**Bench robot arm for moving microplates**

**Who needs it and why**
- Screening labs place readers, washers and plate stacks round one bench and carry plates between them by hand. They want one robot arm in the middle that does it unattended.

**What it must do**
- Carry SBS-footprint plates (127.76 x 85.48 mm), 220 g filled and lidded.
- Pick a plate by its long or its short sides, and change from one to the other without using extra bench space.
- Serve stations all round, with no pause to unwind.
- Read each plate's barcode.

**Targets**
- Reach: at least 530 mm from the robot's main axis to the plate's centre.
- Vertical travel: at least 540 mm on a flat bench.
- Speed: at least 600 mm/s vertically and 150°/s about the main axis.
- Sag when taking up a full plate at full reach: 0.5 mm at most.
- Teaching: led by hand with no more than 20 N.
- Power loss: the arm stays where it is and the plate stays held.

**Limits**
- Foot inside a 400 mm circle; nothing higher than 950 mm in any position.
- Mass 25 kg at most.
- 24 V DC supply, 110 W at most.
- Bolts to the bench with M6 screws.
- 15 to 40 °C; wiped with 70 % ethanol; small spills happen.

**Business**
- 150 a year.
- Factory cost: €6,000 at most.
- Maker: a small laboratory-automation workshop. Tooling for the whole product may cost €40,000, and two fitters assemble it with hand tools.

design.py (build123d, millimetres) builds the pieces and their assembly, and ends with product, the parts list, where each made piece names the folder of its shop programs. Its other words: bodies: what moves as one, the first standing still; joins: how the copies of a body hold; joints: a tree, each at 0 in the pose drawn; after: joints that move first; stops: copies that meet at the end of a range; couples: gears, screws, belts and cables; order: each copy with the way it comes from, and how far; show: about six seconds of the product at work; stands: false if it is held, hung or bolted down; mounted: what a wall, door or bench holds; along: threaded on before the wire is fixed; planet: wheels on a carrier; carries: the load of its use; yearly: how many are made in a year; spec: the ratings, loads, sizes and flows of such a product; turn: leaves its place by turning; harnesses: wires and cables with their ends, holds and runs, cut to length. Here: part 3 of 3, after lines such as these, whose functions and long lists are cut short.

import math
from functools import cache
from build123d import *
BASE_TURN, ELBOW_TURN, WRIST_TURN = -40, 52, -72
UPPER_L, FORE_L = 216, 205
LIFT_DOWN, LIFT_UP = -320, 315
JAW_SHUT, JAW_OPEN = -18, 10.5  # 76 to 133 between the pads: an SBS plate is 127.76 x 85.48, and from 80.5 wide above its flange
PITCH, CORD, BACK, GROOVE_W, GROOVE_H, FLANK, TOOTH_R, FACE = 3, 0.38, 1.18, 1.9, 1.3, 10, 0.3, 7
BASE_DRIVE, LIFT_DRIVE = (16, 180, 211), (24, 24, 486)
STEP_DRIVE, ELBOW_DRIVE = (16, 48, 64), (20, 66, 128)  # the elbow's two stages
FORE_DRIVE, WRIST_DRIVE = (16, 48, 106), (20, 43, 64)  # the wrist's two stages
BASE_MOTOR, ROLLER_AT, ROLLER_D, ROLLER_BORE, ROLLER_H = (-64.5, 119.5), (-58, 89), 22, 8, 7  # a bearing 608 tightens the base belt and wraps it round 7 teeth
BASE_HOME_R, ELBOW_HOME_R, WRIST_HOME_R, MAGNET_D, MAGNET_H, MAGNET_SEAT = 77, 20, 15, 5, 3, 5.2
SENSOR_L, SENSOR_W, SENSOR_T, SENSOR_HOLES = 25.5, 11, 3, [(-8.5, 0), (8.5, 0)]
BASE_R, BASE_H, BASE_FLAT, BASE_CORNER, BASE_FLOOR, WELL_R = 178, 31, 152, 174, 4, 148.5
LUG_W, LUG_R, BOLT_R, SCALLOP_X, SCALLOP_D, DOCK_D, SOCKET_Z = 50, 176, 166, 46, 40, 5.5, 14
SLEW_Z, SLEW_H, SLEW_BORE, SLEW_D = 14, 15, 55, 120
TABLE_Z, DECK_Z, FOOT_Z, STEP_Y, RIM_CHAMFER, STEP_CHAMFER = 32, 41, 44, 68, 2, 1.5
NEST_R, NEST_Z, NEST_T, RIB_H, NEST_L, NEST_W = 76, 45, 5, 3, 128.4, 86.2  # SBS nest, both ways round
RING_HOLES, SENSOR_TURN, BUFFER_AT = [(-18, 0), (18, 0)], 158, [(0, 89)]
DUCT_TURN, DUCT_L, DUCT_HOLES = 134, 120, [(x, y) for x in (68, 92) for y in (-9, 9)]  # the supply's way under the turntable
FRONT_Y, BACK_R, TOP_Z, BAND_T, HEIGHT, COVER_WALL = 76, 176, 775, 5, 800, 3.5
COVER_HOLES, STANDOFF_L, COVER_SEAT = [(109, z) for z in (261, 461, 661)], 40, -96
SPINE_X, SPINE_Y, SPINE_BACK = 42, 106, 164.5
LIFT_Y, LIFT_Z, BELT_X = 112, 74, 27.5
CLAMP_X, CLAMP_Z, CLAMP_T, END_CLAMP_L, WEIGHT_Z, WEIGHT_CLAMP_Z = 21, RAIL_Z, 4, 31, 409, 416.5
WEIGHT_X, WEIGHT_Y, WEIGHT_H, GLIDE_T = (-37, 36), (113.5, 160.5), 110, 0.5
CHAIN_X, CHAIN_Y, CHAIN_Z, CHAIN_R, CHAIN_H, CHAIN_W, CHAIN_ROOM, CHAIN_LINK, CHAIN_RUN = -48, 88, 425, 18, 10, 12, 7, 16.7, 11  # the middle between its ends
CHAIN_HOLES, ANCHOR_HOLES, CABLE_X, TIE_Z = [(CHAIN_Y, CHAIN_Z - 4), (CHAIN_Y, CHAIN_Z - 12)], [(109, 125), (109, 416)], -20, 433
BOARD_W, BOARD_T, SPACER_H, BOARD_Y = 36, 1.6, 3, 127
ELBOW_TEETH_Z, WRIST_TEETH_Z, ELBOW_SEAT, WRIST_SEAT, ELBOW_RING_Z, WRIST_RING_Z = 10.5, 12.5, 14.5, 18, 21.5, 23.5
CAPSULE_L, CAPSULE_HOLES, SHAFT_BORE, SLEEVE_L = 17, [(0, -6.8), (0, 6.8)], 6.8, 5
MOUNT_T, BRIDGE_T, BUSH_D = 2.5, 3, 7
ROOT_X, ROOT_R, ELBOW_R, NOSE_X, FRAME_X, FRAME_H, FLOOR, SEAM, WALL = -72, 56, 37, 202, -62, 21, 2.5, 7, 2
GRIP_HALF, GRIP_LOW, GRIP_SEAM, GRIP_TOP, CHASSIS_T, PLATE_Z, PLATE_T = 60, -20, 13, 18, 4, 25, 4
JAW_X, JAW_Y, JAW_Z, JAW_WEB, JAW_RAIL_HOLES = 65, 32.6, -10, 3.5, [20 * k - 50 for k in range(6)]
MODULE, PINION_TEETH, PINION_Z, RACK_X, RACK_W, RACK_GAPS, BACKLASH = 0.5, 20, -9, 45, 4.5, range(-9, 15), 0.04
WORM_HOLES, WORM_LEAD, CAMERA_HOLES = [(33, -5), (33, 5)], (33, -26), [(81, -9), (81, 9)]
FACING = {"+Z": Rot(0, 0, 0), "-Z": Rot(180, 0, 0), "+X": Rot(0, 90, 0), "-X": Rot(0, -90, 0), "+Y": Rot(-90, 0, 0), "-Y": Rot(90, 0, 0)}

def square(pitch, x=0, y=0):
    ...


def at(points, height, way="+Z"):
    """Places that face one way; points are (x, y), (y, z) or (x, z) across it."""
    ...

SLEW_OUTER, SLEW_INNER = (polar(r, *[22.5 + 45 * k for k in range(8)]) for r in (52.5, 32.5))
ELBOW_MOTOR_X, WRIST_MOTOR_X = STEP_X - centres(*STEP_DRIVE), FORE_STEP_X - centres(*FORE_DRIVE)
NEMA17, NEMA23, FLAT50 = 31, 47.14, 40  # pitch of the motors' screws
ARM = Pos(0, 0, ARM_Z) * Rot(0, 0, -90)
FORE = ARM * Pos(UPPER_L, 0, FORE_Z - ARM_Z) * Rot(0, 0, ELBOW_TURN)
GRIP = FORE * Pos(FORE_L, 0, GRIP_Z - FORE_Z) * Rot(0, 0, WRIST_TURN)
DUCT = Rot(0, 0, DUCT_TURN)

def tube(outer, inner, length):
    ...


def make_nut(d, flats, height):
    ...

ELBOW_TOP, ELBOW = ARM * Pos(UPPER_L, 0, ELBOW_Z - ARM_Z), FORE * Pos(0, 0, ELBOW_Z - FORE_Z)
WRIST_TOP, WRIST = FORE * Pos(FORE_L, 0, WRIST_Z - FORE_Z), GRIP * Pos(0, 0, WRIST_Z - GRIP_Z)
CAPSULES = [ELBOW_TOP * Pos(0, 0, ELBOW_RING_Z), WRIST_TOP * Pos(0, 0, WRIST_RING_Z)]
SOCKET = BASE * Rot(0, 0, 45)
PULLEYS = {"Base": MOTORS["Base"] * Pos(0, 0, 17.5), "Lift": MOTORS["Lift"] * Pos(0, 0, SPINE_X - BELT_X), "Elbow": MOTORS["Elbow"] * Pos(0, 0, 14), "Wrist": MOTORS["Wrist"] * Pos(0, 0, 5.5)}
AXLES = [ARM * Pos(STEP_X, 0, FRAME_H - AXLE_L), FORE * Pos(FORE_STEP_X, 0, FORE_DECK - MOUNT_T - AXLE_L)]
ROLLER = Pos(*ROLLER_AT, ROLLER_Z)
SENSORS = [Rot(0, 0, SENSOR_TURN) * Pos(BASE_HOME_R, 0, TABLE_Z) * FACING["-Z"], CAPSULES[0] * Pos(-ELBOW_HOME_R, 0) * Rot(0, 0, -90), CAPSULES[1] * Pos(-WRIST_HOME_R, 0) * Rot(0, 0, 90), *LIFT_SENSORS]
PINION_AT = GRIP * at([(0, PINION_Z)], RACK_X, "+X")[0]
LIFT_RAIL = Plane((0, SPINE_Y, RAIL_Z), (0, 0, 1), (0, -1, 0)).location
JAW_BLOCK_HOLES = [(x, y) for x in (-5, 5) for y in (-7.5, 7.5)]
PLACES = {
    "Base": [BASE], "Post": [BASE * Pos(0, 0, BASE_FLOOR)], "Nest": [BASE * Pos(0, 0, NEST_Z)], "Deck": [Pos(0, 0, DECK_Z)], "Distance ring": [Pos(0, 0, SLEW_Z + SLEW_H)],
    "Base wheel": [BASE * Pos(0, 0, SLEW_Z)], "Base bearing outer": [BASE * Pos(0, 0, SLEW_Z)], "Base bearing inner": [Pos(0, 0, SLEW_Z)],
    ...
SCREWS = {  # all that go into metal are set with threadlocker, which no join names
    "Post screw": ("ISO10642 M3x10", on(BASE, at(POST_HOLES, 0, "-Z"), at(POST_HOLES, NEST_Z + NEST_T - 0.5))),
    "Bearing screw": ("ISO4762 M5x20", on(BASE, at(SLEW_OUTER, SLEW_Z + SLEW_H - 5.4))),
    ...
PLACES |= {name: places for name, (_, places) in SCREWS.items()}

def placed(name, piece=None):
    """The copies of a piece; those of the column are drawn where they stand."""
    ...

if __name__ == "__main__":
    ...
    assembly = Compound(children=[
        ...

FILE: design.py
        *placed("Rotor sleeve", tube(SHAFT_BORE, 5, SLEEVE_L)),  # Rotor sleeve
        *placed("Gap filler", Box(16, 16, SPACER_H)),  # Gap filler
        *placed("Tail nut", make_nut(4, 7, 2)),  # Tail nut
        *placed("Stud nut", make_nut(4, 7, 2)),  # Stud nut
        *placed("Axle nut", make_nut(3, 5.5, 2.4)),  # Axle nut
        *placed("Chain nut", make_nut(3, 5.5, 2.4)),  # Chain nut
        *placed("Stud"),  # Stud
        *placed("Chain screw"),  # Chain screw
        *placed("Guard screw"),  # Guard screw
        *placed("Duct screw"),  # Duct screw
        *placed("Roller screw"),  # Roller screw
        *placed("Tension screw"),  # Tension screw
        *placed("Fore screw"),  # Fore screw
        *placed("Axle screw"),  # Axle screw
        *placed("Sensor screw"),  # Sensor screw
        *placed("Post screw"),  # Post screw
        *placed("Bearing screw"),  # Bearing screw
        *placed("Turntable screw"),  # Turntable screw
        *placed("Ring screw"),  # Ring screw
        *placed("Spine screw"),  # Spine screw
        *placed("Cap screw"),  # Cap screw
        *placed("Head screw"),  # Head screw
        *placed("Rail screw"),  # Rail screw
        *placed("Block screw"),  # Block screw
        *placed("Clamp screw"),  # Clamp screw
        *placed("Weight screw"),  # Weight screw
        *placed("Idler screw"),  # Idler screw
        *placed("Anchor screw"),  # Anchor screw
        *placed("Side screw"),  # Side screw
        *placed("Flare screw"),  # Flare screw
        *placed("Board screw"),  # Board screw
        *placed("Lift motor screw"),  # Lift motor screw
        *placed("Base motor screw"),  # Base motor screw
        *placed("Elbow motor screw"),  # Elbow motor screw
        *placed("Wrist motor screw"),  # Wrist motor screw
        *placed("Set screw"),  # Set screw
        *placed("Arm screw"),  # Arm screw
        *placed("Mount screw"),  # Mount screw
        *placed("Hood screw"),  # Hood screw
        *placed("Belly screw"),  # Belly screw
        *placed("Cover screw"),  # Cover screw
        *placed("Retainer screw"),  # Retainer screw
        *placed("Elbow screw"),  # Elbow screw
        *placed("Wrist screw"),  # Wrist screw
        *placed("Capsule screw"),  # Capsule screw
        *placed("Stem screw"),  # Stem screw
        *placed("Collar screw"),  # Collar screw
        *placed("Tail screw"),  # Tail screw
        *placed("Jaw rail screw"),  # Jaw rail screw
        *placed("Jaw screw"),  # Jaw screw
        *placed("Rack screw"),  # Rack screw
        *placed("Pinion screw"),  # Pinion screw
        *placed("Worm screw"),  # Worm screw
        *placed("Camera screw"),  # Camera screw
        *placed("Finger screw"),  # Finger screw
        *placed("Tip screw"),  # Tip screw
    ])


# ---- The product

def copies(text):
    """Copies by name: "Pad" is all of them, "Pad-2" one, "Spacer-1..8" a row."""
    names = []
    for item in text.split(", "):
        name, _, span = item.partition("-")
        first, _, last = (span or f"1..{len(PLACES.get(name, [0]))}").partition("..")
        names += [f"{name}-{k}" for k in range(int(first), int(last or first) + 1)]
    return names


def point(place, *p):
    return [round(v, 3) for v in (place * Pos(*p)).position]


def way(place, *d):
    return [round(v, 5) for v in (place * Pos(*d)).position - place.position]


def made(names, material, finish):
    return {name: {"folder": name.lower().replace(" ", "_"), "material": material, "finish": finish} for name in names.split(", ")}


def unit(title, material, finish, grams, threads=(), **more):
    return {"bought": title, "material": material, "finish": finish, "grams": grams, "threads": list(threads), **more}


def tapped(d, places, deep, male=False):
    return [{"male": male, "d": d, "pitch": {2: 0.4, 3: 0.5, 4: 0.7, 5: 0.8, 6: 1, 16: 1.5}[d], "from": point(p, 0, 0, 0), "to": point(p, 0, 0, -deep)} for p in places]


def put(text, side=None, travel=60, **more):
    return {"put": [text] if text[0] == "@" else copies(text), **({"from": side, "travel": travel} if side else {}), **more}


def group(name, side, travel, *steps):
    return [{"group": name, "steps": list(steps)}, put("@" + name, side, travel)]


def step_pulley(k, flange_side):
    """A step pulley is built on its axle, and bolted under its deck."""
    low, high = 2 * k - 1, 2 * k
    return [*group(f"step pulley {k}", DOWN, 30, put(f"Step pulley-{k}"), put(f"Step flange-{k}", flange_side), put(f"Step bearing outer-{low}, Step bearing inner-{low}", DOWN),
                   put(f"Step bearing outer-{high}, Step bearing inner-{high}", UP), put(f"Axle-{k}", UP), put(f"Axle washer-{low}", DOWN), put(f"Axle screw-{k}", DOWN)),
            put(f"Axle washer-{high}", UP), put(f"Axle nut-{k}", UP)]


def port(board_name, ref, **more):
    return {"board": board_name, "ref": ref, **more}


def leads(copy, place, p, out, row, by="lead"):
    return {"on": copy, "by": by, "at": point(place, *p), "out": way(place, *out), "row": way(place, *row), "pitch": 1.05}


def tape(copy, place, p, along):
    return {"by": "tape", "on": copy, "at": point(place, *p), "along": way(place, *along)}


def via(place, *points):
    return [point(place, *p) for p in points]


def harness(name, after, wires, start, *route, cover=None, chain=False):
    """One run: its first end, then free lengths, points and holds in turn, and its last end. With chain, it lies in the energy chain between its two holds."""
    holds = {f"hold {k}": step for k, step in enumerate(route[:-1]) if isinstance(step, dict)}
    run = ["from", *[f"hold {k}" if isinstance(step, dict) else step for k, step in enumerate(route[:-1])], "to"]
    runs = [{"via": run, "cover": cover} if cover else run]
    if chain:
        first, last = map(run.index, holds)
        runs = [run[:first + 1], {"via": run[first:last + 1], "chain": True}, run[last:]]
    return {"name": name, "after": after, "ends": {"from": start, "to": route[-1]}, "holds": holds, "runs": runs,
            "wires": [[net, f"from.{pin}", f"to.{pin}", size, amps] for pin, net, size, amps in wires]}


def bus(amps, size="AWG26 PTFE", plus="+24V", pins=7):
    """Motor supply, the drives' pair, the supply that a stop leaves on, and the host's pair to the camera."""
    nets = zip([plus, "GND", "BUS_A", "BUS_B", "LOGIC", "HOST_A", "HOST_B"], "red black white blue orange yellow green".split(), (amps, amps, 0.05, 0.05, 0.2, 0.05, 0.05))
    return [(pin, net, f"{size} {colour}", load) for pin, (net, colour, load) in enumerate(nets, 1)][:pins]


def cores(nets, colours, size, amps, first=1):
    return [(pin, net, f"{size} PTFE {colour}", amps) for pin, (net, colour) in enumerate(zip(nets.split(), colours.split()), first)]


def phases(amps):
    return cores("A1 A2 B2 B1", "red blue green brown", "AWG24", amps)


def hall(net="HOME"):
    return cores(f"+5V {net} GND", "orange green black", "AWG28", 0.01)


def encoder(first=1):
    return cores("GND +5V SDA SCL", "black orange white yellow", "AWG28", 0.02, first)


def act(name, joint, grip, where, by, *curve):
    return {"act": name, "joint": joint, "from": curve[0][0], "to": curve[-1][0], "grip": grip, "at": where, "hold": "Base-1", "by": by, "curve": list(curve), "source": "worked"}


def hinge(name, on_body, place, moves=None, **more):
    return {"name": name, "type": "hinge", "on": on_body, "moves": moves or name, "at": point(place, 0, 0, 0), "axis": way(place, 0, 0, 1), **more}


def slide(name, on_body, place, axis, span, moves=None, **more):
    return {"name": name, "type": "slide", "on": on_body, "moves": moves or name, "at": point(place, 0, 0, 0), "axis": axis, "range": span, **more}


UP, DOWN, LEFT, RIGHT, FRONT, REAR = [0, 0, 1], [0, 0, -1], [-1, 0, 0], [1, 0, 0], [0, -1, 0], [0, 1, 0]
AHEAD, ASTERN, PORT, STARBOARD = way(GRIP, 1, 0, 0), way(GRIP, -1, 0, 0), way(GRIP, 0, 1, 0), way(GRIP, 0, -1, 0)
GREY, ALU = "#bcbec2 paint", "aluminium 6061-T6"
STEPPERS = {"Base": ("NEMA 17, 42 x 60 and 6 of encoder, D shaft 5, 0.65 N m, 2.1 A", 510), "Lift": ("NEMA 23, 56 x 56 and 12 of encoder, D shaft 8, 1.2 N m, 2.8 A", 720),
            "Elbow": ("NEMA 17, 42 x 40 and 6 of encoder, D shaft 5, 0.42 N m, 1.7 A", 290), "Wrist": ("flat, 50 x 16 and 6 of encoder, D shaft 5 x 10, 0.215 N m, 1 A", 160)}
SLEW, JOINT = "bolted crossed roller bearing 55 x 120 x 15, static 29.5 kN", "crossed roller bearing 20 x 36 x 8, split outer ring, 3.1 kN"
GUIDE, JAW_GUIDE = "profile rail and carriage 15, standard, 700 long, 11.4 kN", "profile rail with two carriages miniature 9, 115 long, 1.86 kN"
BORE_RING, CAPSULE = "through-bore slip ring 20 x 44, 8 circuits of 2 A", "capsule slip ring 8.5 x 17, 8 circuits of 1 A"
IDLER, WORM = "toothed idler HTD 3M, 24 teeth, with ball bearings on a tapped hub", "micro worm gear motor with encoder, self-locking, 24 V 2 W, 20 rpm, 0.2 N m"
SUPPLY = [(pin, net, f"AWG24 PTFE {colour}", 1.8 if pin < 5 else 0.05) for pin, (net, colour) in
          enumerate(zip("VIN VIN GND GND HOST_A HOST_B STOP1 STOP2".split(), "red orange black brown white blue yellow grey".split()), 1)]
COLUMN, SENSOR_LEAD = Pos(), ((SENSOR_L / 2, 0, SENSOR_T / 2), RIGHT, REAR)
LEVELLERS = [(1, "right side", "Wrist plate-1", 36, 11), (2, "left side", "Wrist plate-1", 36, 11), (3, "tail", "Knob seat-1", 40, 14)]  # knob, place, seat, N mm, turns to come off
RACK_RATIO = math.pi * MODULE * PINION_TEETH / 360

product = {
    "name": "Four-axis microplate mover",
    "yearly": 150,
    "pieces": {
        **made("Base, Base wheel, Post, Nest, Turntable, Distance ring, Head plate, Carriage, Belt holder, Belt clamp, End clamp, Arm frame, Motor plate, Bridge, Step pulley, Roller axle, Elbow shaft, Wrist shaft, Retainer, Elbow collar, Wrist collar, Fore frame, Wrist plate, Chassis, Left jaw, Right jaw", ALU, "aluminium"),
        **made("Spine", "aluminium 6063-T6", "black anodised aluminium"), **made("Trim", "aluminium 6063-T6", "aluminium"),
        **made("Cable anchor, Duct cover, Step flange", "aluminium 5052-H32", "aluminium"), **made("Pulley guard, Idler guard", "aluminium 5052-H32", "black anodised aluminium"),
        **made("Deck", "aluminium 5052-H32", "#4a4d55 paint"), **made("Light band, Light strip", "PET", "#4a48f0 plastic"),  # the PET is frosted, and blue only when lit
        **made("Slotted cover, Flared cover, Cap, Arm cover, Arm belly, Fore cover, Fore belly, Grip shell, Grip lid", "cast polyurethane", GREY),
        **made("Counterweight", "mild steel S235", "zinc steel"), **made("Glide", "PTFE slideway liner", "dark grey plastic"), **made("Rack, Pinion, Knob seat", "brass C360", "brass"),
        **made("Knob, Axle", "stainless steel 303", "stainless steel"), **made("Tip, Spring", "stainless steel 304", "stainless steel"), **made("Finger", "stainless steel 17-4PH", "stainless steel"),
        **made("Pad", "foam", "grey rubber"),  # skinned closed-cell EPDM sponge
        **made("Drive board, Grip board, Control board, Lamp board", "FR4", "green plastic"), **made("Bumper", "rubber PU", "black rubber"),
        **{name: {"bought": size} for name, (size, _) in SCREWS.items()},
        "Base bearing outer": unit(SLEW, "bearing steel", "ground steel", 631), "Base bearing inner": unit(SLEW, "bearing steel", "ground steel", 369, tapped(5, at(SLEW_INNER, SLEW_H), SLEW_H)),
        "Joint bearing outer": unit(JOINT, "bearing steel", "ground steel", 23.6), "Joint bearing inner": unit(JOINT, "bearing steel", "ground steel", 16.4),
        "Step bearing outer": {"bought": "BEARING 685"}, "Step bearing inner": {"bought": "BEARING 685"}, "Roller outer": {"bought": "BEARING 608"}, "Roller inner": {"bought": "BEARING 608"},
        "Roller washer": {"bought": "ISO7089 M5"}, "Stud nut": {"bought": "ISO4035 M4"}, "Axle nut": {"bought": "ISO4032 M3"}, "Chain nut": {"bought": "ISO4032 M3"},
        "Energy chain": unit("drag chain 7 x 7 inside, R 18, travel 660", "pa6 glass filled", "black plastic", 25),
        "Rotor sleeve": unit("silicone tube 5 x 7, cut 5 long", "silicone", "grey rubber", 0.1), "Gap filler": unit("thermal gap pad 16 x 16 x 3.5, self-adhesive, 3 W/mK", "silicone", "grey rubber", 2.5),
        "Magnet": {"bought": f"MAGNET {MAGNET_D}x{MAGNET_H}"}, "Motor washer": {"bought": "ISO7089 M4"}, "Axle washer": {"bought": "ISO7089 M3"}, "Tail nut": {"bought": "ISO4035 M4"},
        "Home sensor": unit("Hall sensor in a flat flange housing 25.5 x 11 x 3, three leads, 5 V, 6 mT", "PBT", "black plastic", 2),
        "Cable bush": unit("flanged plain bush 5 x 7 x 7, flange 11, plastic", "filled pa6 with solid lubricant", "dark grey plastic", 0.27),
        "Lift rail": unit(GUIDE, "bearing steel", "ground steel", 1015), "Lift block": unit(GUIDE, "bearing steel", "ground steel", 180, tapped(4, at(square(26), 28), 5)),
        "Jaw rail": unit(JAW_GUIDE, "bearing steel", "ground steel", 43), "Jaw block": unit(JAW_GUIDE, "bearing steel", "ground steel", 16, tapped(3, at(JAW_BLOCK_HOLES, 10), 3)),
        **{f"{axis} motor": unit(f"encoder stepper motor {size}", "laminated steel", "black paint", grams, tapped(3, at(square(FLAT50 if axis == "Wrist" else NEMA17), 0), 4.5) * (axis != "Lift"))
           for axis, (size, grams) in STEPPERS.items()},
        **{f"{axis} motor shaft": unit(f"encoder stepper motor {size}", "stainless steel 303", "ground steel", 3) for axis, (size, _) in STEPPERS.items()},
        **{f"{axis} pulley": unit(f"flanged pulley HTD 3M, {drive[0]} teeth" + ", without hub" * (not z), "aluminium 6061", "aluminium", grams, tapped(3, at([(0, z)], r, "+X"), 3.5))
           for axis, drive, grams, z, r in (("Base", BASE_DRIVE, 6, -7.5, 6), ("Lift", LIFT_DRIVE, 14, -9, 7.5), ("Elbow", STEP_DRIVE, 6, -7.5, 6), ("Wrist", FORE_DRIVE, 3, 0, 6))},
        **{f"{axis} belt": unit(f"timing belt round-tooth 3 mm, {wide} wide, {kind}, {PITCH * drive[2]} long, {drive[2]} teeth", "rubber", "black rubber", round(drive[2] * wide / 150), flexible=True)
           for axis, drive, wide, kind in (("Base", BASE_DRIVE, 6, "endless"), ("Lift", LIFT_DRIVE, 9, "open"), ("Step", STEP_DRIVE, 6, "endless"),
                                           ("Elbow", ELBOW_DRIVE, 6, "GT3 (3MGT), endless"), ("Fore", FORE_DRIVE, 6, "endless"), ("Wrist", WRIST_DRIVE, 6, "GT3 (3MGT), endless"))},
        "Idler": unit(IDLER, "aluminium 6061", "aluminium", 12), "Idler hub": unit(IDLER, "steel", "zinc steel", 12, tapped(5, at([(0, 0)], 9.5), 17)),
        "Base slip ring": unit(BORE_RING, "aluminium", "black plastic", 50, tapped(3, at(RING_HOLES, 19), 7)), "Base slip ring sleeve": unit(BORE_RING, "aluminium", "aluminium", 20, tapped(3, at([(0, 2.5)], -13, "-X"), 3)),
        "Slip ring": unit(CAPSULE, "ABS", "black plastic", 3), "Slip ring rotor": unit(CAPSULE, "ABS", "black plastic", 1),
        "Grip motor": unit(WORM, "steel", "zinc steel", 22, tapped(2, at(WORM_HOLES, 0), 5)), "Grip motor shaft": unit(WORM, "steel", "ground steel", 1),
        "Camera": unit("camera module with two lamps, barcodes and JPEG pictures over RS-485, 24 V 1.5 W", "ABS", "black plastic", 8, tapped(2, at(CAMERA_HOLES, CHASSIS_T, "-Z"), 5)),
        "Socket": unit("panel socket M12 A, 8 pins, screw-in M16, insert turns and locks, 30 V, 2 A", "brass, nickel plated", "nickel", 21, tapped(16, [Pos()], 15, True)),
        "Buffer": unit("polyurethane stop buffer 15 x 30, 90 Shore A, stud M4 x 10", "rubber PU", "black rubber", 9, tapped(4, [Pos()], 10, True)),
        "Standoff": unit("hexagon pillar M4 x 40 with stud, 7 across flats", "brass", "brass", 14, tapped(4, [Pos()], 8, True) + tapped(4, [Pos(0, 0, STANDOFF_L)], 10)),
        "Spacer": unit("aluminium round spacer M3 x 3, plain, outside 6", "aluminium", "aluminium", 0.2),
    },
    "bodies": {
        "base": copies("Base"),
        "column": copies("Turntable, Distance ring, Deck, Base bearing inner, Base slip ring, Turntable screw, Ring screw, Spine, Spine screw, Slotted cover, Flared cover, Trim, Head plate, Head screw, Light band, Cap, Cap screw, Lift rail, Rail screw, "
                         "Buffer, Bumper, Idler hub, Idler screw, Cable anchor, Anchor screw, Energy chain, Chain screw, Chain nut, Standoff, Side screw, Flare screw, Pulley guard, Idler guard, Guard screw, "
                         "Drive board-1..2, Gap filler-1..2, Control board, Lamp board, Spacer-1..8, Spacer-17..19, Spacer-24..25, Board screw-1..8, Board screw-17..19, Duct cover, Duct screw, "
                         "Base motor, Base motor screw, Base belt, Roller axle, Roller inner, Roller washer, Roller screw, Tension screw, "
                         "Lift motor, Lift motor screw, Motor washer, Lift belt, Home sensor-1, Home sensor-4..5, Sensor screw-1..2, Sensor screw-7..10"),
        "base motor": copies("Base motor shaft, Base pulley, Set screw-2"), "roller": copies("Roller outer"), "lift motor": copies("Lift motor shaft, Lift pulley, Set screw-3"), "idler": copies("Idler"),
        "weight": copies("Counterweight, Glide, Belt clamp, Weight screw, Magnet-4"),
        "arm": copies("Carriage, Lift block, Block screw, Belt holder, End clamp, Clamp screw, Arm frame, Arm screw, Arm cover, Arm belly, Hood screw, Belly screw-1..4, Cover screw-1, Motor plate, Bridge, Mount screw, "
                      "Axle-1, Axle washer-1..2, Axle screw-1, Axle nut-1, Step bearing inner-1..2, Step belt, Home sensor-2, Sensor screw-3..4, "
                      "Elbow motor, Elbow motor screw, Elbow belt, Joint bearing outer-1, Retainer-1, Retainer screw-1..8, Slip ring-1, Capsule screw-1..2, Drive board-3, Gap filler-3, Spacer-9..11, Board screw-9..11"),
        "elbow motor": copies("Elbow motor shaft, Elbow pulley, Set screw-4"), "step pulley": copies("Step pulley-1, Step flange-1, Step bearing outer-1..2"),
        "wrist motor": copies("Wrist motor shaft, Wrist pulley, Set screw-5"), "wrist step": copies("Step pulley-2, Step flange-2, Step bearing outer-3..4"),
        "forearm": copies("Fore frame, Elbow shaft, Elbow collar, Joint bearing inner-1, Slip ring rotor-1, Rotor sleeve-1, Elbow screw, Stem screw, Fore cover, Fore belly, Light strip, Fore screw, Belly screw-5..8, "
                          "Wrist motor, Wrist motor screw, Fore belt, Wrist belt, Axle-2, Axle washer-3..4, Axle screw-2, Axle nut-2, Step bearing inner-3..4, Wrist collar, Collar screw, Joint bearing outer-2, "
                          "Retainer-2, Retainer screw-9..16, Slip ring-2, Capsule screw-3..4, Drive board-4, Gap filler-4, Spacer-12..14, Board screw-12..14, Magnet-2, Home sensor-3, Sensor screw-5..6"),
        "gripper": copies("Wrist plate, Wrist shaft, Joint bearing inner-2, Slip ring rotor-2, Rotor sleeve-2, Wrist screw, Chassis, Grip shell, Grip lid, Cover screw-2..5, Spring, Stud, Stud nut, Tail screw, Tail nut, Knob seat, "
                          "Jaw rail, Jaw rail screw, Grip motor, Worm screw, Camera, Camera screw, Grip board, Spacer-15..16, Board screw-15..16, Magnet-3, Cable bush"),
        "grip motor": copies("Grip motor shaft, Pinion, Pinion screw"), **{f"knob {k}": copies(f"Knob-{k}") for k in (1, 2, 3)},
        "left jaw": copies("Left jaw, Jaw block-1, Jaw screw-1..4, Rack-1, Rack screw-1..2, Spacer-20..21, Finger-1, Finger screw-1..2, Tip-1, Tip screw-1..2, Pad-1..2"),
        "right jaw": copies("Right jaw, Jaw block-2, Jaw screw-5..8, Rack-2, Rack screw-3..4, Spacer-22..23, Finger-2, Finger screw-3..4, Tip-2, Tip screw-3..4, Pad-3..4"),
    },
    "joins": [[a, b, "glue"] for text, b in (("Deck", "Turntable-1"), ("Trim-1", "Slotted cover-1"), ("Trim-2", "Flared cover-1"), ("Bumper", "Head plate-1"), ("Glide, Magnet-4", "Counterweight-1"),
                                             ("Light strip", "Fore cover-1"), ("Pad-1..2", "Tip-1"), ("Pad-3..4", "Tip-2"), ("Step flange-1", "Step pulley-1"), ("Step flange-2", "Step pulley-2"),
                                             ("Magnet-1", "Base wheel-1"), ("Magnet-2", "Elbow shaft-1"), ("Magnet-3", "Wrist shaft-1"), ("Cable bush", "Wrist plate-1"),
                                             ("Gap filler-1..2", "Spine-1"), ("Gap filler-3", "Motor plate-1"), ("Gap filler-4", "Fore frame-1")) for a in copies(text)]
             + [[f"Rotor sleeve-{k}", other, "press"] for k, shaft in ((1, "Elbow shaft-1"), (2, "Wrist shaft-1")) for other in (shaft, f"Slip ring rotor-{k}")],  # squeezed by a tenth, it turns the rotor and lets it pull out

    "joints": [
        hinge("turn", "base", Pos(0, 0, SLEW_Z), "column"),
        slide("lift", "column", LIFT_RAIL, UP, [LIFT_DOWN, LIFT_UP], "arm"),
        slide("weight", "column", Pos(0, sum(WEIGHT_Y) / 2, WEIGHT_Z), DOWN, [LIFT_DOWN, LIFT_UP]),
        hinge("elbow", "arm", ELBOW, "forearm", after={"wrist": -180 - WRIST_TURN}),  # the gripper tucks in to pass the column
        hinge("wrist", "forearm", WRIST, "gripper"),
        hinge("base motor", "column", PULLEYS["Base"] * FACING["-Z"]), hinge("lift motor", "column", PULLEYS["Lift"]), hinge("idler", "column", PLACES["Idler"][0] * FACING["-Z"]),
        hinge("elbow motor", "arm", PULLEYS["Elbow"] * FACING["-Z"]), hinge("step pulley", "arm", AXLES[0]), hinge("roller", "column", ROLLER),
        hinge("wrist step", "forearm", AXLES[1]), hinge("wrist motor", "forearm", PULLEYS["Wrist"] * FACING["-Z"]),
        hinge("grip motor", "gripper", PINION_AT, range=[JAW_SHUT / RACK_RATIO, JAW_OPEN / RACK_RATIO], holds_by=["Grip motor-1", "Grip motor shaft-1"]),
        slide("left jaw", "gripper", PLACES["Jaw block"][0], PORT, [JAW_SHUT, JAW_OPEN]), slide("right jaw", "gripper", PLACES["Jaw block"][1], STARBOARD, [JAW_SHUT, JAW_OPEN]),
        *[hinge(f"knob {k}", "gripper", PLACES["Knob"][k - 1], type="screw", pitch=0.7, range=[0, 360 * turns], comes_out=True, holds_by=[f"Knob-{k}", seat]) for k, _, seat, _, turns in LEVELLERS],
    ],
    "stops": [{"joint": joint, "at": end, "between": copies(pair)} for joint, end, pair in (
        ("lift", LIFT_DOWN, "Lift block, Buffer"), ("lift", LIFT_UP, "Lift block, Bumper"), ("left jaw", JAW_SHUT, "Left jaw, Right jaw"), ("right jaw", JAW_SHUT, "Right jaw, Left jaw"),
        ("left jaw", JAW_OPEN, "Left jaw, Grip shell"), ("right jaw", JAW_OPEN, "Right jaw, Grip shell"))],
    "couples": [
        {"follows": "base motor", "drive": "turn", "between": copies("Base pulley, Base wheel"), "belt": "Base belt-1", "planet": True, "ratio": -BASE_DRIVE[1] / BASE_DRIVE[0]},
        {"follows": "lift motor", "drive": "lift", "between": copies("Lift pulley, End clamp"), "belt": "Lift belt-1", "ratio": 360 / (PITCH * LIFT_DRIVE[0])},
        {"follows": "weight", "drive": "lift motor", "between": copies("Belt clamp, Lift pulley"), "belt": "Lift belt-1", "ratio": PITCH * LIFT_DRIVE[0] / 360},
        {"follows": "idler", "drive": "lift motor", "between": copies("Idler, Lift pulley"), "belt": "Lift belt-1", "ratio": 1},
        {"follows": "step pulley", "drive": "elbow", "between": copies("Step pulley-1, Elbow shaft"), "belt": "Elbow belt-1", "ratio": ELBOW_DRIVE[1] / ELBOW_DRIVE[0]},
        {"follows": "elbow motor", "drive": "step pulley", "between": copies("Elbow pulley, Step pulley-1"), "belt": "Step belt-1", "ratio": STEP_DRIVE[1] / STEP_DRIVE[0]},
        {"follows": "wrist step", "drive": "wrist", "between": copies("Step pulley-2, Wrist shaft"), "belt": "Wrist belt-1", "ratio": WRIST_DRIVE[1] / WRIST_DRIVE[0]},
        {"follows": "wrist motor", "drive": "wrist step", "between": copies("Wrist pulley, Step pulley-2"), "belt": "Fore belt-1", "ratio": FORE_DRIVE[1] / FORE_DRIVE[0]},
        {"follows": "roller", "drive": "base motor", "between": copies("Roller outer, Base pulley"), "belt": "Base belt-1", "crossed": True},  # it runs on the belt's back
        {"follows": "left jaw", "drive": "grip motor", "between": copies("Rack-1, Pinion"), "ratio": RACK_RATIO},
        {"follows": "right jaw", "drive": "grip motor", "between": copies("Rack-2, Pinion"), "ratio": RACK_RATIO},
    ],
    "order": [
        put("Base"), put("Socket", way(SOCKET, 1, 0, 0)), put("Post", UP), put("Post screw-1..2", DOWN),
        put("Base slip ring sleeve, Base slip ring", UP), put("Set screw-1", way(SOCKET, -1, 0, 0), 20),
        put("Base wheel", UP), put("Base bearing outer, Base bearing inner", UP), put("Bearing screw, Distance ring, Spacer-24..25, Magnet-1", UP), put("Ring screw", UP),
        put("Base belt", in_place="threaded"),  # it lies slack until the column is on, and is then led over the pulley through the window
        *group("column", UP, 80,
               put("Spine"), put("Lift rail, Lift block", FRONT), put("Rail screw-1..5, Rail screw-8..12", FRONT), put("Rail screw-6..7", FRONT, aside={"Lift block-1": [0, 0, 120]}),
               *group("weight", UP, 450, put("Counterweight"), put("Glide-1", FRONT), put("Glide-2", REAR), put("Glide-3, Magnet-4", LEFT), put("Glide-4", RIGHT), put("Weight screw-1", REAR), put("Belt clamp", FRONT)),
               *group("lift motor", RIGHT, 60, put("Lift motor, Lift motor shaft"), put("Lift pulley", LEFT), put("Set screw-3", UP)), put("Motor washer", RIGHT, 90), put("Lift motor screw", RIGHT, 90),
               put("Idler, Idler hub", UP), put("Idler screw", RIGHT), put("End clamp", FRONT),
               put("Lift belt", in_place="threaded"), put("Weight screw-2", REAR),  # the clamp hangs open on its first screw until both are tightened through the spine's back
               put("Belt holder", FRONT), put("Carriage", FRONT), put("Block screw, Clamp screw", FRONT),
               put("Turntable", DOWN), put("Spine screw", DOWN), put("Buffer", UP, 12), put("Home sensor-1", DOWN), put("Sensor screw-1..2", DOWN),
               put("Pulley guard", UP), put("Guard screw-1..2", UP, 20), put("Duct cover", DOWN), put("Duct screw", DOWN),  # the slip ring's leads are drawn through the duct as the column comes down
               *group("base motor", UP, 760, put("Base motor, Base motor shaft"), put("Base pulley", DOWN), put("Set screw-2", RIGHT)), put("Base motor screw", DOWN)),
        put("Turntable screw", UP), put("Deck", UP), put("Nest", UP), put("Post screw-3..4", UP),
        *group("roller", DOWN, 40, put("Roller axle"), put("Roller outer, Roller inner", DOWN), put("Roller washer-1", DOWN), put("Roller screw", DOWN)), put("Roller washer-2", UP), put("Tension screw", UP),
        *group("chain", LEFT, 90, put("Energy chain"), put("Chain screw", RIGHT, 12), put("Cable anchor", LEFT), put("Chain nut", LEFT)),
        put("Spacer-1..8, Standoff, Gap filler-1..2, Home sensor-4..5", LEFT), put("Drive board-1..2, Control board", LEFT), put("Board screw-1..8, Anchor screw, Sensor screw-7..10", LEFT),
        # The arm's endless belts are laid in slack, and each pulley is tilted into its belt
        *group("upper arm", FRONT, 60,
               put("Arm frame"), put("Joint bearing outer-1, Joint bearing inner-1", DOWN), put("Retainer-1", DOWN), put("Retainer screw-1..8", DOWN),
               put("Elbow shaft", UP), put("Elbow collar", DOWN), put("Elbow screw, Magnet-2, Rotor sleeve-1", UP)),
        put("Arm screw", FRONT, 25),
        *group("elbow motor", UP, 60, put("Elbow motor, Elbow motor shaft"), put("Motor plate", DOWN), put("Elbow motor screw", DOWN), put("Elbow pulley", DOWN), put("Set screw-4", FRONT),
               *step_pulley(1, UP), put("Step belt", in_place="threaded")),
        put("Elbow belt", in_place="threaded"), put("Bridge", UP), put("Mount screw, Home sensor-2, Spacer-9..11, Gap filler-3", UP), put("Drive board-3", UP), put("Board screw-9..11", UP),
        put("Slip ring-1, Slip ring rotor-1", UP), put("Capsule screw-1..2, Sensor screw-3..4", UP), put("Arm belly", DOWN), put("Belly screw-1..4", DOWN),
        *group("forearm", DOWN, 60,
               put("Fore frame"), *step_pulley(2, DOWN),
               *group("wrist motor", UP, 60, put("Wrist motor, Wrist motor shaft"), put("Wrist pulley", DOWN), put("Set screw-5", way(FORE, 1, 0, 0))), put("Wrist motor screw", DOWN), put("Fore belt", in_place="threaded"),
               *group("wrist", DOWN, 40, put("Wrist collar"), put("Joint bearing outer-2, Joint bearing inner-2", DOWN), put("Retainer-2", DOWN), put("Retainer screw-9..16", DOWN),
                      put("Wrist shaft", UP), put("Magnet-3, Rotor sleeve-2", UP)),
               put("Wrist belt", in_place="threaded"), put("Collar screw, Home sensor-3", UP), put("Sensor screw-5..6", UP),
               put("Slip ring-2, Slip ring rotor-2", UP), put("Capsule screw-3..4, Spacer-12..14, Gap filler-4", UP), put("Drive board-4", UP), put("Board screw-12..14", UP)),
        put("Stem screw", DOWN),
        {"group": "fore cover", "steps": [put("Fore cover"), put("Light strip", UP)]}, put("@fore cover", path=[way(FORE, 40, 0, 0), [0, 0, 40]]),
        put("Fore screw", DOWN), put("Fore belly", DOWN), put("Belly screw-5..8", DOWN),
        *group("wrist plate", DOWN, 40, put("Wrist plate"), put("Tail screw", UP, 70), put("Tail nut", DOWN, 70)), put("Wrist screw, Spring", DOWN), put("Cable bush", DOWN), put("Grip lid", DOWN),
        *group("gripper", DOWN, 90,
               put("Chassis"), put("Stud", DOWN), put("Stud nut", UP), put("Jaw rail, Jaw block", DOWN), put("Jaw rail screw-1, Jaw rail screw-3..4, Jaw rail screw-6", DOWN),
               put("Jaw rail screw-2, Jaw rail screw-5", DOWN, aside={"Jaw block-1": [21 * v for v in PORT], "Jaw block-2": [21 * v for v in PORT]}),
               *group("grip motor", DOWN, 40, put("Grip motor, Grip motor shaft"), put("Pinion", AHEAD), put("Pinion screw", DOWN)), put("Worm screw", UP),
               *group("left jaw", DOWN, 40, put("Left jaw"), put("Rack-1", ASTERN), put("Rack screw-1..2", ASTERN)),
               put("Rack-2", AHEAD, 5), put("Right jaw", DOWN), put("Rack screw-3..4", ASTERN, 10), put("Jaw screw", DOWN),
               put("Camera, Spacer-15..16", UP), put("Camera screw", DOWN), put("Grip board", UP), put("Board screw-15..16", UP)),
        put("Knob-1..2", UP, 9), put("Grip shell", DOWN), put("Cover screw-2..5, Knob seat", DOWN), put("Knob-3", DOWN),
        *[step for k, out, inward in ((1, PORT, STARBOARD), (2, STARBOARD, PORT)) for step in (
            put(f"Spacer-{18 + 2 * k}..{19 + 2 * k}", out), put(f"Finger-{k}", out), put(f"Finger screw-{2 * k - 1}..{2 * k}", out), put(f"Tip-{k}", inward), put(f"Tip screw-{2 * k - 1}..{2 * k}", out), put(f"Pad-{2 * k - 1}..{2 * k}", inward))],
        put("Arm cover", UP, 90), put("Hood screw", UP), put("Cover screw-1", DOWN),
        *group("head", UP, 40, put("Head plate"), put("Bumper, Idler guard", DOWN), put("Guard screw-3..4", DOWN)), put("Head screw, Light band, Spacer-17..19", UP),
        put("Lamp board", UP), put("Board screw-17..19", UP),
        *group("slotted cover", LEFT, 120, put("Slotted cover"), put("Trim-1", FRONT)), put("Side screw", LEFT),
        *group("flared cover", RIGHT, 140, put("Flared cover"), put("Trim-2", FRONT)), put("Flare screw", RIGHT, 90), put("Cap", UP), put("Cap screw", UP),
    ],
    "harnesses": [
        harness("Inlet", "Set screw-1", SUPPLY, leads("Socket-1", SOCKET, (BASE_CORNER - 15, 0, SOCKET_Z), LEFT, REAR, "solder"), 26,
                tape("Base-1", SOCKET, (135, 0, 5.9), LEFT), 96, tape("Base-1", SOCKET, (40, 0, 5.9), LEFT), 28, leads("Base slip ring sleeve-1", SOCKET, (13, 0, 6.5), RIGHT, FRONT)),
        harness("Supply", "Board screw-1", SUPPLY, leads("Base slip ring-1", DUCT, (17.5, 0, 29), UP, RIGHT), 200, *via(DUCT, (30, 0, 36), (70, 0, 35), (110, 0, 35), (DUCT_L, 0, 50)),
                tape("Cable anchor-1", COLUMN, (-74.5, CHAIN_Y, 125), UP), 150, *via(COLUMN, (-77, 100, 160), (-66, 148, 200)),
                *[step for z in (240, 340, 440) for step in (tape("Spine-1", COLUMN, (-53.4, 153, z), UP), 101 if z < 400 else 70)], port("Control board-1", "J1", fitted_in_place=True)),
        harness("Lamp", "Board screw-17", cores("LOGIC LAMP", "red violet", "AWG26", 0.04), port("Control board-1", "J4"), 55,
                tape("Spine-1", COLUMN, (-SPINE_X - 1, BOARD_Y, 690), UP), 95, port("Lamp board-1", "J1")),
        harness("Lift bus", "Board screw-1", bus(1.6, "AWG24 PTFE", "COLUMN>+24V", 5), port("Control board-1", "J2"), 125, port("Drive board-2", "J1")),
        harness("Base bus", "Board screw-1", bus(0.7, pins=5), port("Drive board-2", "J2"), 70, port("Drive board-1", "J1")),
        harness("Base motor", "Board screw-1", phases(2), port("Drive board-1", "J3"), 95, leads("Base motor-1", COLUMN, (-58, 137, 97), UP, RIGHT)),
        harness("Base encoder", "Board screw-1", encoder(), port("Drive board-1", "J5"), 115, [-64, 122, 190], leads("Base motor-1", COLUMN, (*BASE_MOTOR, 103), UP, FRONT), cover="twisted"),
        harness("Base home", "Board screw-1", hall(), leads("Home sensor-1", SENSORS[0], *SENSOR_LEAD), 45,
                tape("Turntable-1", DUCT, (117, 22, TABLE_Z - 0.9), (0.4, -1, 0)) | {"after": "Duct screw-1"}, 210, *via(DUCT, (121, 4, 34), (121, 4, 50)), [-84, 95, 110], [-74, 146, 140],
                tape("Spine-1", COLUMN, (-50.6, 148.4, 175), UP), 72, tape("Spine-1", COLUMN, (-50.6, 148.4, 245), UP), 50, [-49, 145, 268], port("Drive board-1", "J4", fitted_in_place=True)),
        harness("Lift motor", "Board screw-1", phases(2), port("Drive board-2", "J3"), 80, *via(COLUMN, (-58, 146, 298), (-57, 158, 288), (-41, 165, 280)),
                tape("Spine-1", COLUMN, (-25, SPINE_BACK + 1.6, 272), (1, 0, -0.3)), 58, tape("Spine-1", COLUMN, (25, SPINE_BACK + 1.6, 247), (1, 0, -0.7)), 62, [41, 165, 233],
                tape("Spine-1", COLUMN, (53, 153, 200), DOWN), 108, leads("Lift motor-1", COLUMN, (70, 128, 102.2), UP, RIGHT)),
        harness("Lift encoder", "Board screw-1", encoder(), port("Drive board-2", "J5"), 90, *via(COLUMN, (-61, 140, 330), (-57, 158, 315), (-41, 165, 308)),
                tape("Spine-1", COLUMN, (-25, SPINE_BACK + 1.1, 300), (1, 0, -0.3)), 58, tape("Spine-1", COLUMN, (25, SPINE_BACK + 1.1, 275), (1, 0, -0.7)), 125, *via(COLUMN, (41, 165, 262), (56, 152, 245)),
                tape("Spine-1", COLUMN, (SPINE_X + 1.1, 120, 190), DOWN), 130, leads("Lift motor-1", COLUMN, (104, LIFT_Y, LIFT_Z + 16), UP, RIGHT), cover="twisted"),
        harness("Lift home", "Board screw-1", hall(), leads("Home sensor-4", SENSORS[3], *SENSOR_LEAD), 66, tape("Cable anchor-1", COLUMN, (-50, 97.4, 200), UP), 146,
                tape("Cable anchor-1", COLUMN, (-50, 97.4, 345), UP), 105, *via(COLUMN, (-56, 108, 392), (-55, 130, 402)), port("Drive board-2", "J4")),
        harness("Lift limit", "Board screw-1", hall("LIMIT"), leads("Home sensor-5", SENSORS[4], *SENSOR_LEAD), 49,
                *[step for z in (700, 590, 480) for step in (tape("Spine-1", COLUMN, (-42.4, 101.5, z), DOWN), 111 if z > 500 else 120)], [-56, 118, 440], port("Drive board-2", "J6", keyed="green plug")),
        harness("Arm bus", "Board screw-9", bus(1.2, "AWG26 flex", "ARM>+24V"), port("Control board-1", "J3", keyed="black plug"), 135, [-58, 92, 510],
                {"tie": "Energy chain-1", "at": [CHAIN_X - CHAIN_R - 1, CHAIN_Y, TIE_Z], "along": DOWN}, 446,
                {"tie": "Carriage-1", "at": [CHAIN_X + CHAIN_R + 1, CHAIN_Y, TIE_Z], "along": UP}, 112, *via(ARM, (-82, -23, 22), (-71, CABLE_X, 27.5), (-56, -24, 28), (-38, -42, 31), (-25, -42, 31)),
                port("Drive board-3", "J1", fitted_in_place=True), chain=True),
        harness("Elbow motor", "Board screw-9", phases(1.7), port("Drive board-3", "J3"), 65, *via(ARM, (-2, 40, 40), (4, 24, 52)), leads("Elbow motor-1", ARM, (ELBOW_MOTOR_X - 21.15, 8, 55), LEFT, REAR)),
        harness("Elbow encoder", "Board screw-9", encoder(), port("Drive board-3", "J5"), 72, leads("Elbow motor-1", ARM, (ELBOW_MOTOR_X - 11, 0, 66), LEFT, REAR)),
        harness("Elbow bus", "Capsule screw-1", bus(0.6, "AWG28 PTFE"), port("Drive board-3", "J2"), 86, *via(ARM, (-20, 42, 32), (0, 43, 33)), tape("Elbow motor-1", ARM, (ELBOW_MOTOR_X, 22.5, 38), RIGHT), 141,
                *via(ARM, (140, 16, 30)), tape("Bridge-1", ARM, (181, 10.5, FRAME_H + BRIDGE_T + 1.3), RIGHT), 58, *via(ARM, (210, 2, 42)), leads("Slip ring-1", CAPSULES[0], (0, 0, 4.5), UP, REAR)),
        harness("Elbow home", "Capsule screw-1", hall(), leads("Home sensor-2", SENSORS[1], *SENSOR_LEAD), 30, *via(ARM, (191, -21, 26)), tape("Bridge-1", ARM, (181, -11, FRAME_H + BRIDGE_T + 0.9), (-1, 0.4, 0)), 142,
                tape("Elbow motor-1", ARM, (ELBOW_MOTOR_X, -22.1, 38), LEFT), 60, *via(ARM, (8, -40, 33)), port("Drive board-3", "J4")),
        harness("Forearm bus", "Stem screw-1", bus(0.6, "AWG28 PTFE"), leads("Slip ring rotor-1", ELBOW, (0, 0, ELBOW_RING_Z - CAPSULE_L - 7), DOWN, RIGHT) | {"pitch": 0.8}, 90,
                *via(FORE, (0, 0, 15), (0, -8, 8), (0, -17, 11), (6, -21, 19)), tape("Wrist motor-1", FORE, (WRIST_MOTOR_X - 10, -16, 20.3), RIGHT), 56, port("Drive board-4", "J2", fitted_in_place=True)),
        harness("Wrist motor", "Board screw-12", phases(1), port("Drive board-4", "J3"), 18, leads("Wrist motor-1", FORE, (WRIST_MOTOR_X + 25, 5, 12), RIGHT, FRONT)),
        harness("Wrist encoder", "Board screw-12", encoder(), port("Drive board-4", "J5"), 57, leads("Wrist motor-1", FORE, (WRIST_MOTOR_X + 9, -6.4, 21), RIGHT, REAR)),
        harness("Wrist bus", "Board screw-12", bus(0.2, "AWG28 PTFE"), port("Drive board-4", "J1"), 53, *via(FORE, (180, -4, 9)), leads("Slip ring-2", CAPSULES[1], (-4.25, 0, 3.8), LEFT, REAR)),
        harness("Wrist home", "Board screw-12", hall(), leads("Home sensor-3", SENSORS[2], *SENSOR_LEAD), 50, *via(FORE, (189, 17.5, 3), (183, 14, 8)), port("Drive board-4", "J4")),
        harness("Gripper bus", "Grip lid-1", bus(0.2, "AWG28 PTFE"), leads("Slip ring rotor-2", WRIST, (0, 0, WRIST_RING_Z - CAPSULE_L - 7), DOWN, REAR) | {"pitch": 0.8}, 77,
                *via(GRIP, (0, 0, 19), (-7, -8, 12), (-14, -2, 9), (-12, 9, 7), (-3, 7, 8)), port("Grip board-1", "J1", fitted_in_place=True)),
        harness("Grip motor", "Board screw-15", cores("A1 A2", "red blue", "AWG26", 0.1) + encoder(3), port("Grip board-1", "J3", fitted_in_place=True), 75,
                *via(GRIP, (72, -14, 11), (66, -26, 11), (42, -26, 11)), leads("Grip motor-1", GRIP, (*WORM_LEAD, -3), UP, REAR)),
        harness("Camera", "Board screw-15", cores("LOGIC GND HOST_A HOST_B", "orange black yellow green", "AWG28", 0.1), port("Grip board-1", "J2"), 39,
                *via(GRIP, (71, 16, 11), (73, 25, 10), (80, 25, 9)), leads("Camera-1", GRIP, (81.5, 14, 8.5), REAR, RIGHT)),
    ],
    "show": [
        {"light": True, "seconds": 0.4},
        {"move": {"lift": -240, "elbow": -30, "wrist": 50, "grip motor": 118}, "seconds": 1.3}, {"move": {"grip motor": 90}, "seconds": 0.4},
        {"move": {"lift": 220, "elbow": 70, "wrist": -20, "turn": -70}, "seconds": 1.6}, {"move": {"elbow": 0, "wrist": 45, "turn": -35}, "seconds": 0.9},
        {"move": {"grip motor": 118}, "seconds": 0.4}, {"move": {"lift": 0, "wrist": 0, "turn": 0, "grip motor": 0}, "seconds": 1.2},
    ],
    "carries": [{"on": copies("Tip"), "newtons": 2.5}],
    "stands": False,
    "mounted": ["Base-1"],
    "spec": {
        "size": [None, None, HEIGHT], "volts": 24, "watts": 96, "mates": [["Nest-1", "SBS nest"]], "wetted": [], "meets": ["ethanol"], "range_c": [15, 40],
        "work": [{"drive": "grip motor", "by": "motor", "out": "left jaw", "travel": JAW_OPEN - JAW_SHUT, "newtons": 24, "rated": 200},  # 12 N on each jaw
                 {"drive": "lift motor", "by": "motor", "out": "lift", "travel": LIFT_UP - LIFT_DOWN, "newtons": 2.5, "rated": 860}],  # at the drive's 2 A
        "loads": [{"on": f"Tip-{k}", "newtons": 20, "way": out} for k, out in ((1, PORT), (2, STARBOARD))],  # the firmest grip
        "acts": [
            {"act": "plate in nest", "mate": "SBS plate", "grip": "Nest-1", "at": [0, 0, NEST_Z + NEST_T], "hold": "Base-1", "by": ["the plate's weight"], "curve": [[0, 0], [2, 1], [3, 2.5]], "source": "worked"},
            act("lead the arm up to teach", "lift", "Arm cover-1", point(ARM, 0, 0, 40), ["motor cogging", "grease"], [-300, 0], [-298, 17], [-290, 15], [300, 15]),
            act("swing the column to teach", "turn", "Arm cover-1", point(ARM, UPPER_L, 0, 40), ["motor cogging", "grease"], [0, 0], [1, 4], [5, 3], [90, 3]),
            act("fold the elbow to teach", "elbow", "Fore cover-1", point(FORE, FORE_L - 30, 0, 8), ["motor cogging", "grease"], [0, 0], [1, 2], [5, 1.6], [60, 1.6]),
            act("turn the gripper to teach", "wrist", "Grip shell-1", point(GRIP, JAW_X, 0, 0), ["motor cogging", "grease"], [0, 0], [1, 1.5], [5, 1.1], [90, 1.1]),
            *[act(f"level the gripper, {side}", f"knob {k}", f"Knob-{k}", point(PLACES["Knob"][k - 1], 0, 0, 4), [[f"Knob-{k}", seat], "Spring-1"], [0, 0], [5, torque + 12], [20, torque], [360, torque - 2])
              for k, side, seat, torque, _ in LEVELLERS],
            *[act(name, "left jaw", "Pad-1", point(PLACES["Pad"][0], 0, 0, 0), ["worm gear motor"], [JAW_OPEN, 0.5], [touch, 0.5], [touch - 0.9, 12])  # pads and finger give 0.9
              for name, touch in (("plate grip", 5.8), ("plate grip by its long sides", -15.3))],
        ],
    },
}
